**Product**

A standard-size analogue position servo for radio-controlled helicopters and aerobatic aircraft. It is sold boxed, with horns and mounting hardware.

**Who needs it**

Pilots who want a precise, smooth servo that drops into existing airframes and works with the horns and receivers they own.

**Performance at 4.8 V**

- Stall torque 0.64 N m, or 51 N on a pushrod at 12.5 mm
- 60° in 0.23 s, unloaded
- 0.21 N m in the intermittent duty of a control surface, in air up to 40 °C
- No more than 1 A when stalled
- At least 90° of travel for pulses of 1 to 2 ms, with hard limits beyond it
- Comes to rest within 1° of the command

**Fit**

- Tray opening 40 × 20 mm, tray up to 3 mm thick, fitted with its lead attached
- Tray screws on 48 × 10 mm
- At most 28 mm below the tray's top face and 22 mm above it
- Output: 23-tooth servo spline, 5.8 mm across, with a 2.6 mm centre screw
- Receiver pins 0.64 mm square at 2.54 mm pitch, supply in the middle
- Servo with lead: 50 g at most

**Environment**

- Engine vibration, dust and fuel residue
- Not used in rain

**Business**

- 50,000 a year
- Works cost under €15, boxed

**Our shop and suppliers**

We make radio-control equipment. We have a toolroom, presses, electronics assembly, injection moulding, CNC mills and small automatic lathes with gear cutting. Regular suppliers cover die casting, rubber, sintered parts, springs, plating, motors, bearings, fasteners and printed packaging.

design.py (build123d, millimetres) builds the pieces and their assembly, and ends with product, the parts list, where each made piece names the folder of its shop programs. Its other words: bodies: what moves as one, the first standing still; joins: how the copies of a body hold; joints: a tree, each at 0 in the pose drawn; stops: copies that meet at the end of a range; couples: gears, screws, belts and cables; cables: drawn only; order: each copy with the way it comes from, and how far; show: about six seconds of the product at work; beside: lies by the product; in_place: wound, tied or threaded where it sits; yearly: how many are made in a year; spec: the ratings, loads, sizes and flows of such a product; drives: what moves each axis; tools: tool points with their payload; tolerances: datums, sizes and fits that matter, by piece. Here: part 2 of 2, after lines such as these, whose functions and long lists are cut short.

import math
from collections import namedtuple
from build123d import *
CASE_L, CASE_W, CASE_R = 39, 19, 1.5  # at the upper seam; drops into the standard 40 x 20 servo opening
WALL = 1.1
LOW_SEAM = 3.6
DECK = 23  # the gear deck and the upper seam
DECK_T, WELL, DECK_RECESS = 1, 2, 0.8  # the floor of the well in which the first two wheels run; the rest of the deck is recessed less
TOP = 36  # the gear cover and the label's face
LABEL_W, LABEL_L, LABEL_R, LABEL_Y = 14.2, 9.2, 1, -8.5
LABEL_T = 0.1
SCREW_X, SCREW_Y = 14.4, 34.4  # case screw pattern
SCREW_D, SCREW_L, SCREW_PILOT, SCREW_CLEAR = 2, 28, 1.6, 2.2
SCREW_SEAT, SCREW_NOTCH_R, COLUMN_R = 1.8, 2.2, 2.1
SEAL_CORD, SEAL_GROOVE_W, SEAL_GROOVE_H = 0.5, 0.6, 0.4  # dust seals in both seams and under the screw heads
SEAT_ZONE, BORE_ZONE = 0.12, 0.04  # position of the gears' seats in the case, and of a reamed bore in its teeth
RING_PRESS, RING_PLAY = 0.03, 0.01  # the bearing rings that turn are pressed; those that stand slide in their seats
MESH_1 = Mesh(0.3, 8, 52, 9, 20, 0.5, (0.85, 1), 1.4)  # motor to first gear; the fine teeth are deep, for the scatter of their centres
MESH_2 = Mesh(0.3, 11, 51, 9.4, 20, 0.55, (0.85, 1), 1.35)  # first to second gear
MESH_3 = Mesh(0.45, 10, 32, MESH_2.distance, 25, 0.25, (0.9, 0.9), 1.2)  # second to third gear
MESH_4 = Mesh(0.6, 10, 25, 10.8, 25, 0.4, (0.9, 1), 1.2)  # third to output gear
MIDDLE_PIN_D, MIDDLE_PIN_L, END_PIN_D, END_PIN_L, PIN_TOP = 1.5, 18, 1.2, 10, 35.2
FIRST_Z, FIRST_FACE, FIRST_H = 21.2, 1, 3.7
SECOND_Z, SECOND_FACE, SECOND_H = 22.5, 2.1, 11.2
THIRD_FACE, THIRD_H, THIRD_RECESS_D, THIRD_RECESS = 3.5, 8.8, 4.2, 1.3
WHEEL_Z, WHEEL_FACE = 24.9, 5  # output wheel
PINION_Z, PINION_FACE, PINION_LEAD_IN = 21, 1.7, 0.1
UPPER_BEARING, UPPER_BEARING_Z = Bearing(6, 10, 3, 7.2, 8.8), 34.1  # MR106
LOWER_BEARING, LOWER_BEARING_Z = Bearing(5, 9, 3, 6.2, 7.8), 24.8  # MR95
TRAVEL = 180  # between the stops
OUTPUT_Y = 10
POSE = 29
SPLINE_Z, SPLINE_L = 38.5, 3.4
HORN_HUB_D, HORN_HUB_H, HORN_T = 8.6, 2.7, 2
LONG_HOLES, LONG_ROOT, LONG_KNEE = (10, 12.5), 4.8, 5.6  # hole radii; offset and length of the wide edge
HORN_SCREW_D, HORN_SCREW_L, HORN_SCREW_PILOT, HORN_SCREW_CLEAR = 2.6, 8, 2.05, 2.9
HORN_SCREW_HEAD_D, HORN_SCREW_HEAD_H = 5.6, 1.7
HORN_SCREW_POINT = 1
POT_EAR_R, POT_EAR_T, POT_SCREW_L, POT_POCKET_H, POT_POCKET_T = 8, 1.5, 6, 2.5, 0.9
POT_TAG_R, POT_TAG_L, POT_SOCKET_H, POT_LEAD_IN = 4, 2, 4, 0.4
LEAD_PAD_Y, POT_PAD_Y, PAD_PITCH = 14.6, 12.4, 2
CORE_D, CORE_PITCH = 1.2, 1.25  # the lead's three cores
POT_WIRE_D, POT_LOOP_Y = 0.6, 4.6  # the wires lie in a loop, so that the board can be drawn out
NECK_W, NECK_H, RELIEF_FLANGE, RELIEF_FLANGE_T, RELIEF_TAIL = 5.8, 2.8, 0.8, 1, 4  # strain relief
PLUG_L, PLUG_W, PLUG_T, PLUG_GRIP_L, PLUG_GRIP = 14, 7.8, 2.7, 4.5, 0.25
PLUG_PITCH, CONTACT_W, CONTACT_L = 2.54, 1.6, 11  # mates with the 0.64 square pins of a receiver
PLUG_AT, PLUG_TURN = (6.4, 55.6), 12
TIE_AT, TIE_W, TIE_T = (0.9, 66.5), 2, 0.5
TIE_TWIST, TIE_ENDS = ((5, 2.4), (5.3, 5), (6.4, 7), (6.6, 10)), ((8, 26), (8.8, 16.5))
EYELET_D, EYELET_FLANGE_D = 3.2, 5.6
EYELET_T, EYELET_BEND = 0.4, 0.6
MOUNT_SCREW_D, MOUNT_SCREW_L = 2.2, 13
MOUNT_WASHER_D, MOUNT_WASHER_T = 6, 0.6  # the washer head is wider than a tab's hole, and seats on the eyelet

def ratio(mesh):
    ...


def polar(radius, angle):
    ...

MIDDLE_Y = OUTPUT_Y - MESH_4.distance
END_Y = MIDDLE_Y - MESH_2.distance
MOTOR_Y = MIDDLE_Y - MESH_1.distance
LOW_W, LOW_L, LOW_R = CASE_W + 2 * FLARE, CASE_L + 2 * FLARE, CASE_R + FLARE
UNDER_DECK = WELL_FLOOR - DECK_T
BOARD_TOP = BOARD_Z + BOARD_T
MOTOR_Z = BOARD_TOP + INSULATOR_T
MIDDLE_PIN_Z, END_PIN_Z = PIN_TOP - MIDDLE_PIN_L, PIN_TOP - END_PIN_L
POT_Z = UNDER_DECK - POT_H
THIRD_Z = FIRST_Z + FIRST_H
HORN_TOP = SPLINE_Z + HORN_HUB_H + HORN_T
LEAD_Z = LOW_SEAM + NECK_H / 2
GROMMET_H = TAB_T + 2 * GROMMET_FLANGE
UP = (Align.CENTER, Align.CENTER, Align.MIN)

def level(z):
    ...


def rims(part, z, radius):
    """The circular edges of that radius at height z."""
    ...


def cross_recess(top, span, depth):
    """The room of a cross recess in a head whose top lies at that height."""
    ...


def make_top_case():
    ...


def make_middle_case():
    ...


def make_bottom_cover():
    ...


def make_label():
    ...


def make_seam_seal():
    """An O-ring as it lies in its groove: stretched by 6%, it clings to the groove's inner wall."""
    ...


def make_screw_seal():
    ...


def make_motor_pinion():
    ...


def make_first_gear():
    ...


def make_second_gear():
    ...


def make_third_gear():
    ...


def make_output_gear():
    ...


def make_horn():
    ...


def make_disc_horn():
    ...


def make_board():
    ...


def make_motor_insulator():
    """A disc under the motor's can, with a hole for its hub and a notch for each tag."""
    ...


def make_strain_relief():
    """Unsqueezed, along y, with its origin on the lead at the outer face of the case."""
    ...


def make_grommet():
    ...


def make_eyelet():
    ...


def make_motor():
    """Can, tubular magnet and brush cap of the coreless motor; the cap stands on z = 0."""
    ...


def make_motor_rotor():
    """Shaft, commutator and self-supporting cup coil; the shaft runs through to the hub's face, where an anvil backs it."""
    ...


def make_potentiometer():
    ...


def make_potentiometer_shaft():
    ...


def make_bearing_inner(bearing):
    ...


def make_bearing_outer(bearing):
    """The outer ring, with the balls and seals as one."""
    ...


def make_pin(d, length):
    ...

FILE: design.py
def make_tapping_screw(d, length, head_d, head_h, point):
    """Cross-recessed, with a domed head and a pointed shank toward -z."""
    with BuildPart() as screw:
        with BuildSketch(Plane.XZ):
            with BuildLine():
                Polyline((0.25 * head_d, head_h), (0, head_h), (0, -length), ((d - point) / 2, -length), (d / 2, point - length), (d / 2, 0),
                         (head_d / 2, 0), (head_d / 2, 0.45 * head_h))
                RadiusArc((head_d / 2, 0.45 * head_h), (0.25 * head_d, head_h), -0.45 * head_d)
            make_face()
        revolve(axis=Axis.Z)
        add(cross_recess(head_h, 0.55 * head_d, 0.85 * head_h), mode=Mode.SUBTRACT)
    return screw.part


def make_pan_screw(d, length):
    return make_tapping_screw(d, length, 1.9 * d, 0.83 * d, 0.8 * d)


def make_mounting_screw():
    """A pan head on a washer flange."""
    with BuildPart() as screw:
        with Locations((0, 0, MOUNT_WASHER_T)):
            add(make_pan_screw(MOUNT_SCREW_D, MOUNT_SCREW_L + MOUNT_WASHER_T))
        Cylinder(MOUNT_WASHER_D / 2, MOUNT_WASHER_T, align=UP)
        fillet(rims(screw.part, MOUNT_WASHER_T, MOUNT_WASHER_D / 2), 0.3)
    return screw.part


def make_plug():
    """Three-way receiver plug: the lead enters at y = 0 and the sockets face -y."""
    with BuildPart() as plug:
        with BuildSketch(Plane.XZ) as nose:
            Rectangle(PLUG_W, PLUG_T)
            chamfer(nose.vertices().group_by(Axis.Y)[0], 0.6)  # key
        extrude(amount=PLUG_L)
        with BuildSketch(Plane.XZ):
            RectangleRounded(PLUG_W + 2 * PLUG_GRIP, PLUG_T + 2 * PLUG_GRIP, 0.2)
        extrude(amount=PLUG_GRIP_L)
        for side, depth in ((CONTACT_W + 0.04, PLUG_L - 1), (0.9, PLUG_L)):
            with BuildSketch(Plane.XZ):
                with GridLocations(PLUG_PITCH, 0, 3, 1):
                    Rectangle(side, side)
            extrude(amount=depth, mode=Mode.SUBTRACT)
        with GridLocations(PLUG_PITCH, 0, 3, 1):
            with Locations((0, -PLUG_L / 2 - 1, -PLUG_T / 2)):
                Box(1.2, 2.5, PLUG_T / 2, mode=Mode.SUBTRACT)  # latch windows
    return plug.part


def make_plug_contact():
    """Crimp socket, in the plug's coordinates."""
    with BuildPart() as contact:
        with BuildSketch(Plane.XZ.offset(PLUG_L - 1)):
            Rectangle(CONTACT_W, CONTACT_W)
            Rectangle(0.64, 0.64, mode=Mode.SUBTRACT)
        extrude(amount=-CONTACT_L)
        with BuildSketch(Plane.XZ.offset(PLUG_L - 1 - CONTACT_L)):
            Circle(CORE_D / 2 + 0.02)
        extrude(amount=3, mode=Mode.SUBTRACT)
    return contact.part


def make_twist_tie():
    """Two turns round the hank, a twist and two loose ends."""
    width, height = 3 * CORE_PITCH + 1, 4 * CORE_PITCH + 0.1
    start = (width / 2 + TIE_T, -TIE_W / 2)
    with BuildPart() as tie:
        with BuildSketch(Plane.XZ):
            with Locations((0, height / 2 + TIE_T)):
                RectangleRounded(width + 2 * TIE_T, height + 2 * TIE_T, 1.2)
                RectangleRounded(width, height, 0.7, mode=Mode.SUBTRACT)
        extrude(amount=TIE_W, both=True)
        with BuildSketch(Plane.XZ):  # the line between the two turns
            with Locations((0, height / 2 + TIE_T)):
                Rectangle(2 * width, 2 * height)
                RectangleRounded(width + TIE_T, height + TIE_T, 0.95, mode=Mode.SUBTRACT)
        extrude(amount=0.1, both=True, mode=Mode.SUBTRACT)
        with BuildSketch(level(height / 2), mode=Mode.PRIVATE) as ends:
            for a, b in zip((start, *TIE_TWIST), TIE_TWIST):
                SlotCenterPoint((Vector(a) + Vector(b)) / 2, b, 1.6)
            for end in TIE_ENDS:
                SlotCenterPoint((Vector(TIE_TWIST[-1]) + Vector(end)) / 2, end, 2 * TIE_T)
            Rectangle(width + TIE_T / 2, 3 * TIE_W, mode=Mode.SUBTRACT)
        extrude(ends.sketch, amount=TIE_W)
    return tie.part


# ---------------------------------------------------------------- the lead
def hank(layer):
    """Where that layer of the folded lead passes through the tie."""
    return *TIE_AT, TIE_T + 0.05 + (layer - 0.5) * CORE_PITCH


PLUG_PLACE = Location((*PLUG_AT, PLUG_T / 2 + PLUG_GRIP), (0, 0, PLUG_TURN))
RELIEF_Y = LOW_L / 2
LEAD_WAY = [  # the middle core: place and direction
    ((0, RELIEF_Y - WALL - RELIEF_FLANGE_T, LEAD_Z), (0, 1, 0)),
    ((0, RELIEF_Y + RELIEF_FLANGE_T + RELIEF_TAIL, LEAD_Z), (0, 1, 0)),
    ((0, 38, 2.6), (0, 1, -0.3)),
    ((0, 51, 0.7), (0, 1, 0)),
    (hank(1), (0.05, 1, 0)),
    ((3.1, 99, 0.7), (0.05, 1, 0)),
    ((3.4, 104.2, 5.9), (0, 0, 1)),
    ((3, 99, 11.1), (-0.05, -1, 0)),
    (hank(4), (0, -1, 0)),
    ((5.6, 53, 9.5), (0.4, -1, 0.45)),
    ((7.4, 42.7, 12.8), (0, -1, 0)),
    ((5.2, 38, 8.4), (-0.6, 0, -1)),
    ((2.2, 42.7, 4.2), (-0.2, 1, 0)),
    ((0.9, 55, 4), (0, 1, 0)),
    (hank(3), (0.05, 1, 0)),
    ((4.6, 96.5, 9.8), (0.05, 1, 0)),
    ((4.9, 100.4, 5.9), (0, 0, -1)),
    ((4.6, 96.5, 2), (-0.1, -1, 0)),
    (hank(2), (0, -1, 0)),
]


def lead_core(k, finish):
    """Core k of the flat lead (-1 brown, 0 red, 1 orange), from its pad to its contact."""
    way = [["frame", [k * PAD_PITCH, LEAD_PAD_Y, BOARD_TOP + CORE_D / 2], [-0.1 * k, 1, 0.2]]]
    for place, heading in LEAD_WAY:
        along = Vector(heading).normalized()
        across = (Vector(1, 0, 0) - along * along.X).normalized()
        way.append(["frame", list(Vector(place) + across * (k * CORE_PITCH)), list(heading)])
    into_plug = [*polar(1, PLUG_TURN - 90), 0]
    for depth in (0, PLUG_L - CONTACT_L):
        way.append(["frame", list((PLUG_PLACE * Pos(k * PLUG_PITCH, -depth)).position), into_plug])
    return {"d": CORE_D, "finish": finish, "through": way}


def pot_wire(k, finish):
    """From a tag of the potentiometer, round a loop and down to its hole in the board."""
    tag_y, tag_z = OUTPUT_Y + POT_TAG_R, POT_Z - POT_TAG_L
    bend = (tag_z - BOARD_TOP) / 4
    down, back, forth = [0, 0, -1], [0, -1, 0], [0, 1, 0]
    way = ((tag_y, 0, down), (tag_y - bend, 1, back), (POT_LOOP_Y, 1, back), (POT_LOOP_Y - bend, 2, down),
           (POT_LOOP_Y, 3, forth), (POT_PAD_Y - bend, 3, forth), (POT_PAD_Y, 4, down))
    return {"d": POT_WIRE_D, "finish": finish, "through": [["frame", [k * PAD_PITCH, y, tag_z - n * bend], heading] for y, n, heading in way]}


# ---------------------------------------------------------------- places
THIRD_TURN = POSE * ratio(MESH_4)
SECOND_TURN = THIRD_TURN * ratio(MESH_3)
FIRST_TURN = SECOND_TURN * ratio(MESH_2)
MOTOR_TURN = FIRST_TURN * ratio(MESH_1)
CORNERS = [(x * SCREW_X / 2, y * SCREW_Y / 2) for x in (-1, 1) for y in (-1, 1)]
DISC_AT = (57.4, -7.1, -23)
GROMMETS_AT = [(39, -1.5, -17), (75.5, -3, 0), (75, -12.6, -15), (85.8, -11.8, 10)]
STANDING_EYELET_AT = (83.4, -2.8)
LYING_EYELETS_AT = [(82.6, 2.8, 40), (94.2, -10.4, 90), (94.4, -15, -110)]
SCREWS_AT = [(68.6, 7.4, 12), (91.6, 8.2, -103), (86, -20.6, 181), (80, 14.6, -178)]


def on_axis(y, z, turn=0):
    return Location((0, y, z), (0, 0, turn))


def lying(x, y, heading, head_r, shank_r, reach, way):
    """A headed piece lying on the floor on its rim and its far end; way: 1 if its shank points to +z, -1 if to -z."""
    tilt = math.atan((head_r - shank_r) / reach)
    return Location((x, y, head_r * math.cos(tilt)), (0, 0, heading)) * Rot(0, way * 90 + math.degrees(tilt), 0)


if __name__ == "__main__":
    seal, screw_seal, case_screw = make_seam_seal(), make_screw_seal(), make_pan_screw(SCREW_D, SCREW_L)
    contact, grommet, eyelet, mount_screw = make_plug_contact(), make_grommet(), make_eyelet(), make_mounting_screw()
    lying_eyelet = (EYELET_FLANGE_D / 2, EYELET_D / 2, GROMMET_H - EYELET_T, 1)
    lying_screw = (MOUNT_WASHER_D / 2, MOUNT_SCREW_D / 2, MOUNT_SCREW_L - 0.8 * MOUNT_SCREW_D, -1)
    assembly = Compound(children=[
        Location() * make_middle_case(),  # Middle case-1
        Location() * make_top_case(),  # Top case-1
        Location() * make_bottom_cover(),  # Bottom cover-1
        *[on_axis(0, seam - SEAL_GROOVE_H / 2) * seal for seam in (DECK, LOW_SEAM)],  # Seam seal
        *[Location((x, y, SCREW_SEAT + SEAL_GROOVE_H / 2)) * screw_seal for x, y in CORNERS],  # Screw seal
        *[Location((x, y, SCREW_SEAT), (180, 0, 0)) * case_screw for x, y in CORNERS],  # Case screw
        on_axis(LABEL_Y, TOP - LABEL_T) * make_label(),  # Label-1
        on_axis(MOTOR_Y, MOTOR_Z) * make_motor(),  # Motor-1
        on_axis(MOTOR_Y, MOTOR_Z) * make_motor_rotor(),  # Motor rotor-1
        on_axis(MOTOR_Y, BOARD_TOP) * make_motor_insulator(),  # Motor insulator-1
        on_axis(MOTOR_Y, PINION_Z, MOTOR_TURN) * make_motor_pinion(),  # Motor pinion-1
        on_axis(MIDDLE_Y, MIDDLE_PIN_Z) * make_pin(MIDDLE_PIN_D, MIDDLE_PIN_L),  # Middle pin-1
        on_axis(END_Y, END_PIN_Z) * make_pin(END_PIN_D, END_PIN_L),  # End pin-1
        on_axis(MIDDLE_Y, FIRST_Z, FIRST_TURN) * make_first_gear(),  # First gear-1
        on_axis(END_Y, SECOND_Z, SECOND_TURN) * make_second_gear(),  # Second gear-1
        on_axis(MIDDLE_Y, THIRD_Z, THIRD_TURN) * make_third_gear(),  # Third gear-1
        on_axis(OUTPUT_Y, WHEEL_Z, POSE) * make_output_gear(),  # Output gear-1
        on_axis(OUTPUT_Y, UPPER_BEARING_Z) * make_bearing_inner(UPPER_BEARING),  # Bearing inner ring-1
        on_axis(OUTPUT_Y, UPPER_BEARING_Z) * make_bearing_outer(UPPER_BEARING),  # Bearing outer ring-1
        on_axis(OUTPUT_Y, LOWER_BEARING_Z) * make_bearing_inner(LOWER_BEARING),  # Lower bearing inner ring-1
        on_axis(OUTPUT_Y, LOWER_BEARING_Z) * make_bearing_outer(LOWER_BEARING),  # Lower bearing outer ring-1
        on_axis(OUTPUT_Y, POT_Z) * make_potentiometer(),  # Potentiometer-1
        on_axis(OUTPUT_Y, POT_Z, POSE) * make_potentiometer_shaft(),  # Potentiometer shaft-1
        Location((0, OUTPUT_Y - POT_EAR_R, POT_Z), (180, 0, 0)) * make_pan_screw(SCREW_D, POT_SCREW_L),  # Potentiometer screw-1
        Location((0, 0, BOARD_TOP), (0, 180, 0)) * make_board(),  # Amplifier board-1
        on_axis(RELIEF_Y, LEAD_Z) * make_strain_relief(),  # Strain relief-1
        on_axis(OUTPUT_Y, SPLINE_Z, POSE) * make_horn(),  # Horn-1
        on_axis(OUTPUT_Y, HORN_TOP, POSE) * make_tapping_screw(HORN_SCREW_D, HORN_SCREW_L, HORN_SCREW_HEAD_D, HORN_SCREW_HEAD_H, HORN_SCREW_POINT),  # Horn screw-1
        PLUG_PLACE * make_plug(),  # Plug-1
        *[PLUG_PLACE * Pos(k * PLUG_PITCH, 0) * contact for k in (-1, 0, 1)],  # Plug contact
        Location((*TIE_AT, 0)) * make_twist_tie(),  # Twist tie-1
        Location((*DISC_AT[:2], 0), (0, 0, DISC_AT[2])) * make_disc_horn(),  # Disc horn-1
        *[Location((x, y, 0), (0, 0, heading)) * grommet for x, y, heading in GROMMETS_AT],  # Grommet
        Location((*STANDING_EYELET_AT, 0)) * eyelet,  # Eyelet-1
        *[lying(*place, *lying_eyelet) * Pos(0, 0, -EYELET_T) * eyelet for place in LYING_EYELETS_AT],  # Eyelet
        *[lying(*place, *lying_screw) * mount_screw for place in SCREWS_AT],  # Mounting screw
    ])


def copies(name, count):
    return [f"{name}-{k + 1}" for k in range(count)]


def hinge(name, y):
    return {"name": name, "type": "hinge", "on": "frame", "moves": name, "at": [0, y, DECK], "axis": [0, 0, 1]}


def gear_seats(middle_z, output, *others):
    """A case part's seats are held to its seam, the middle pin's hole and the output's seat."""
    middle = [0, MIDDLE_Y, middle_z]
    return {"datums": [[(CASE_W - SEAL_GROOVE_W) / 2, 0, DECK], middle, output], "features": [{"at": at, "position": SEAT_ZONE} for at in (middle, output, *others)]}


MOTOR = "coreless DC motor 15 x 16, through shaft 1 with a knurled end, 4.8 V, 11700 rpm, stall 4.2 mN m at 1.09 A, coil 125 C"
POT = "servo potentiometer 12 mm, 5k linear, 220 deg, flatted shaft 3"
MR106, MR95 = "sealed ball bearing MR106-2RS 6 x 10 x 3", "shielded ball bearing MR95-ZZ 5 x 9 x 3"
GREASE = "plastic-safe ceramic grease"
PLUG = "servo plug, 3-way 2.54 mm, with gold crimp sockets, 6 V DC 3 A"
ABOVE, BELOW = [0, 0, 1], [0, 0, -1]
STOPS = [-TRAVEL / 2 - POSE, TRAVEL / 2 - POSE]
HORN_HOLE = [polar(LONG_HOLES[-1], POSE)[0], OUTPUT_Y + polar(LONG_HOLES[-1], POSE)[1], HORN_TOP - HORN_T / 2]
ACCESSORIES = ["Disc horn-1", *copies("Grommet", 4), *copies("Eyelet", 4), *copies("Mounting screw", 4)]

product = {
    "name": "JR coreless servo",
    "yearly": 50000,
    "pieces": {
        "Top case": {"folder": "top_case", "material": "PA6-GF30", "finish": "black plastic"},
        "Middle case": {"folder": "middle_case", "material": "PA6-GF30", "finish": "black plastic"},
        "Bottom cover": {"folder": "bottom_cover", "material": "PA6-GF30", "finish": "black plastic"},
        "Label": {"folder": "label", "material": "PET", "finish": "#d9a91c plastic"},
        "Motor pinion": {"folder": "motor_pinion", "material": "brass C360", "finish": "brass"},
        "First gear": {"folder": "first_gear", "material": "PA6-GF50", "finish": "white plastic"},
        "Second gear": {"folder": "second_gear", "material": "PA6-GF50", "finish": "white plastic"},
        "Third gear": {"folder": "third_gear", "material": "PA6-GF50", "finish": "white plastic"},
        "Output gear": {"folder": "output_gear", "material": "PA6-GF50", "finish": "white plastic"},
        "Horn": {"folder": "horn", "material": "PA6", "finish": "#f4efe4 plastic"},
        "Disc horn": {"folder": "disc_horn", "material": "PA6", "finish": "#d8d2b8 plastic"},
        "Amplifier board": {"folder": "amplifier_board", "material": "FR4", "finish": "green plastic"},
        "Motor insulator": {"folder": "motor_insulator", "material": "PET", "finish": "white plastic"},
        "Strain relief": {"folder": "strain_relief", "material": "rubber NBR", "finish": "black rubber"},
        "Grommet": {"folder": "grommet", "material": "rubber NBR", "finish": "black rubber"},
        "Eyelet": {"folder": "eyelet", "material": "brass C260", "finish": "brass"},
        "Motor": {"bought": MOTOR, "material": "steel, nickel plated", "finish": "nickel", "grams": 12},
        "Motor rotor": {"bought": MOTOR, "material": "copper coil on a steel shaft", "finish": "copper", "grams": 1.4},
        "Potentiometer": {"bought": POT, "material": "carbon track in a plastic body", "finish": "dark grey plastic", "grams": 1.4},
        "Potentiometer shaft": {"bought": POT, "material": "brass", "finish": "brass", "grams": 0.8},
        "Bearing inner ring": {"bought": MR106, "material": "bearing steel", "finish": "steel", "grams": 0.25},
        "Bearing outer ring": {"bought": MR106, "material": "bearing steel", "finish": "steel", "grams": 0.5},
        "Lower bearing inner ring": {"bought": MR95, "material": "bearing steel", "finish": "steel", "grams": 0.2},
        "Lower bearing outer ring": {"bought": MR95, "material": "bearing steel", "finish": "steel", "grams": 0.4},
        "Middle pin": {"bought": f"hardened dowel pin {MIDDLE_PIN_D} h5 x {MIDDLE_PIN_L}, steel, ground", "material": "hardened steel, 58 HRC", "finish": "ground steel", "grams": 0.25},
        "End pin": {"bought": f"hardened dowel pin {END_PIN_D} h5 x {END_PIN_L}, steel, ground", "material": "hardened steel, 58 HRC", "finish": "ground steel", "grams": 0.09},
        "Seam seal": {"bought": "O-ring 32 x 0.5, NBR", "material": "rubber NBR", "finish": "black rubber", "grams": 0.03},
        "Screw seal": {"bought": f"ORING {SCREW_D}x{SEAL_CORD}"},
        "Case screw": {"bought": f"TAPPING {SCREW_D}x{SCREW_L}"},
        "Potentiometer screw": {"bought": f"TAPPING {SCREW_D}x{POT_SCREW_L}"},
        "Mounting screw": {"bought": f"washer head tapping screw {MOUNT_SCREW_D} x {MOUNT_SCREW_L}, head {MOUNT_WASHER_D}, cross recess", "material": "steel", "finish": "zinc steel", "grams": 0.55,
                           "threads": [{"male": True, "d": MOUNT_SCREW_D, "pitch": -1, "from": [0, 0, 0], "to": [0, 0, -MOUNT_SCREW_L]}]},
        "Horn screw": {"bought": f"binding head tapping screw {HORN_SCREW_D} x {HORN_SCREW_L}, cross recess", "material": "steel", "finish": "blackened steel", "grams": 0.55,
                       "threads": [{"male": True, "d": HORN_SCREW_D, "pitch": -0.9, "from": [0, 0, 0], "to": [0, 0, -HORN_SCREW_L]}]},
        "Plug": {"bought": PLUG, "material": "PA66", "finish": "black plastic", "grams": 0.3},
        "Plug contact": {"bought": PLUG, "material": "phosphor bronze, gold plated", "finish": "gold", "grams": 0.08},
        "Twist tie": {"bought": "twist tie 2 x 100, plastic-coated wire", "material": "steel wire in PVC", "finish": "black plastic", "grams": 0.2},
    },
    "bodies": {
        "frame": ["Middle case-1"],
        "output": ["Output gear-1", "Horn-1", "Horn screw-1", "Potentiometer shaft-1", "Lower bearing outer ring-1", "Bearing inner ring-1"],
        "third gear": ["Third gear-1"],
        "second gear": ["Second gear-1"],
        "first gear": ["First gear-1"],
        "rotor": ["Motor rotor-1", "Motor pinion-1"],
    },
    "joins": [
        ["Motor pinion-1", "Motor rotor-1", "press"],
        ["Motor-1", "Middle case-1", "glue"],  # silicone for 150 C; the peg takes the torque, and the board keeps the motor up
        ["Motor-1", "Amplifier board-1", "solder"],
        ["Middle pin-1", "Middle case-1", "press"],
        ["End pin-1", "Middle case-1", "press"],
        ["Middle pin-1", "Top case-1", "press"],
        ["End pin-1", "Top case-1", "press"],
        ["Lower bearing outer ring-1", "Output gear-1", "press"],
        ["Bearing inner ring-1", "Output gear-1", "press"],
        ["Potentiometer shaft-1", "Output gear-1", "press"],
        ["Horn-1", "Output gear-1", "press"],
        ["Label-1", "Top case-1", "glue"],  # self-adhesive
    ],
    "joints": [
        {**hinge("output", OUTPUT_Y), "range": STOPS},  # from stop to stop; pulses of 1 to 2 ms use the middle 100 deg
        hinge("third gear", MIDDLE_Y),
        hinge("second gear", END_Y),
        hinge("first gear", MIDDLE_Y),
        hinge("rotor", MOTOR_Y),
    ],
    "stops": [{"joint": "output", "at": end, "between": ["Output gear-1", "Middle case-1"]} for end in STOPS],
    "couples": [
        {"follows": "third gear", "drive": "output", "ratio": ratio(MESH_4), "between": ["Third gear-1", "Output gear-1"]},
        {"follows": "second gear", "drive": "third gear", "ratio": ratio(MESH_3), "between": ["Second gear-1", "Third gear-1"]},
        {"follows": "first gear", "drive": "second gear", "ratio": ratio(MESH_2), "between": ["First gear-1", "Second gear-1"]},
        {"follows": "rotor", "drive": "first gear", "ratio": ratio(MESH_1), "between": ["Motor pinion-1", "First gear-1"]},
    ],
    # 3.9 mN m/A x 0.98 A x 241 x 0.75 (greased, 0.93 a stage) = 0.69 N m at stall; 11700 rpm / 241 = 291 deg/s, or 0.21 s per 60 deg.
    "drives": [{"joint": "output", "by": ["Motor-1", "Motor rotor-1"], "rated": 0.21, "peak": 0.69, "speed": 291, "brake": False}],
    "tools": [{"on": "Horn-1", "at": HORN_HOLE, "payload_kg": 5.6}],  # no carried weight, but the stall pull of 7 kg cm on a pushrod in the outer hole
    # Supply: 4.8 V from the receiver's battery through the plug (red plus, brown ground), 3 mA idle and 0.98 A stalled; cores 26 AWG, 2 A.
    # A regulator U5 on the board gives 3.3 V, 3 mA, for the timer, the logic and the potentiometer.
    # Command: a pulse of 1 to 2 ms on the orange core, to the comparator U1. Without pulses the motor is not driven; there is no holding brake or stop button.
    # Motor: the bridge Q2 to Q5 (4 A) drives it through its two tags, which are soldered into the board, and shorts it between pulses.
    # Limiter: a 0.1 ohm resistor at the foot of the bridge senses the current. The comparator U6 averages it over 3 s and blocks the bridge while the mean is above 0.3 A.
    # Potentiometer: 0.7 mA from the 3.3 V rail, by three wires to the board; its wiper sets the timer. The trimmer RV2 sets neutral.
    "cables": [
        lead_core(-1, "#5a3a28 plastic"), lead_core(0, "#b0141e plastic"), lead_core(1, "#f08214 plastic"),
        pot_wire(-1, "#5a3a28 plastic"), pot_wire(0, "#2040b0 plastic"), pot_wire(1, "#b0141e plastic"),
    ],
    "order": [
        {"put": ["Middle case-1"]},
        {"put": ["Middle pin-1", "End pin-1"], "from": ABOVE, "travel": 12, "grease": GREASE},
        {"put": ["Seam seal-1"], "from": ABOVE, "travel": 14},  # spread on four fingers, and let go into its groove while the deck is bare
        {"group": "motor", "steps": [{"put": ["Motor-1", "Motor rotor-1"]}, {"put": ["Motor pinion-1"], "from": ABOVE, "travel": 5}]},  # on an anvil under the shaft's tail
        {"put": ["@motor"], "from": BELOW, "travel": 24},
        {"put": ["First gear-1"], "from": ABOVE, "travel": 16, "grease": GREASE},
        {"put": ["Second gear-1"], "from": ABOVE, "travel": 14, "grease": GREASE},
        # Each bearing is pressed by its tight ring, outside the case. The third gear and the output go down together, in mesh, and lift off the same way.
        {"group": "output", "steps": [
            {"put": ["Output gear-1"]},
            {"put": ["Lower bearing inner ring-1", "Lower bearing outer ring-1"], "from": BELOW, "travel": 7},
            {"put": ["Bearing inner ring-1", "Bearing outer ring-1"], "from": ABOVE, "travel": 10},
            {"put": ["Third gear-1"], "from": [0, -1, 0], "travel": 8, "grease": GREASE},
        ]},
        {"put": ["@output"], "from": ABOVE, "travel": 14},
        {"put": ["Top case-1"], "from": ABOVE, "travel": 21},
        # The case now lies on its top. The potentiometer, at neutral like the output, is pushed home by its body, so that its ear takes no load.
        {"put": ["Potentiometer-1", "Potentiometer shaft-1"], "from": BELOW, "travel": 32},
        {"put": ["Potentiometer screw-1"], "from": BELOW, "travel": 20},
        # The lead is crimped into its plug, threaded through the strain relief and soldered to the board outside the case
        {"put": ["Plug-1", *copies("Plug contact", 3)], "from": ABOVE, "travel": 10},
        {"put": ["Strain relief-1"], "from": BELOW, "travel": 6},
        {"put": ["Motor insulator-1"], "from": BELOW, "travel": 6},
        {"put": ["Amplifier board-1"], "from": BELOW, "travel": 6},  # then neutral is trimmed at 1.5 ms, and the trimmer is sealed with lacquer
        {"group": "base", "steps": [{"put": ["Bottom cover-1"]}, {"put": ["Seam seal-2"], "from": ABOVE, "travel": 4}]},
        {"put": ["@base"], "from": BELOW, "travel": 6},
        {"put": copies("Screw seal", 4), "from": BELOW, "travel": 4},
        {"put": copies("Case screw", 4), "from": BELOW, "travel": 32},
        {"put": ["Label-1"], "from": ABOVE, "travel": 8},
        {"put": ["Horn-1"], "from": ABOVE, "travel": 6},
        {"put": ["Horn screw-1"], "from": ABOVE, "travel": 11},
        {"put": ["Twist tie-1"], "in_place": "tied"},
        {"put": ACCESSORIES, "from": ABOVE, "travel": 10},  # packed loose, for the buyer to fit
    ],
    "show": [
        {"move": {"output": -POSE}, "seconds": 0.6},
        {"move": {"output": -POSE + 60}, "seconds": 0.8},
        {"move": {"output": -POSE - 60}, "seconds": 1.2},
        {"move": {"output": STOPS[1] - 5}, "seconds": 1.2},
        {"move": {"output": STOPS[0] + 5}, "seconds": 1.4},
        {"move": {"output": 0}, "seconds": 1},
    ],
    "beside": ACCESSORIES,
    "tolerances": {  # what sets the gears' centres
        "Middle case": gear_seats(MIDDLE_PIN_Z + 1, [(LOWER_BEARING.bore - RING_PLAY) / 2, OUTPUT_Y, LOWER_BEARING_Z + 1],
                                  [0, END_Y, END_PIN_Z + 1], [0, MOTOR_Y, UNDER_DECK + DECK_T / 2]),
        "Top case": gear_seats(PIN_TOP - 0.5, [0, OUTPUT_Y, UPPER_BEARING_Z + 1], [0, END_Y, PIN_TOP - 0.5]),
        **{name: {"features": [{"at": [0, 0, height - 2], "position": BORE_ZONE}]}
           for name, height in (("First gear", FIRST_H), ("Second gear", SECOND_H), ("Third gear", THIRD_H))},
    },
    "spec": {
        "grams": 44,  # the servo with its lead, without the accessories
        "volts": 4.8,
        "watts": 4.7,
        "loads": [{"joint": "output", "newton_metres": 0.69}, {"on": "Horn-1", "newtons": 55, "way": [*polar(1, POSE + 90), 0], "at": HORN_HOLE}],
    },
}
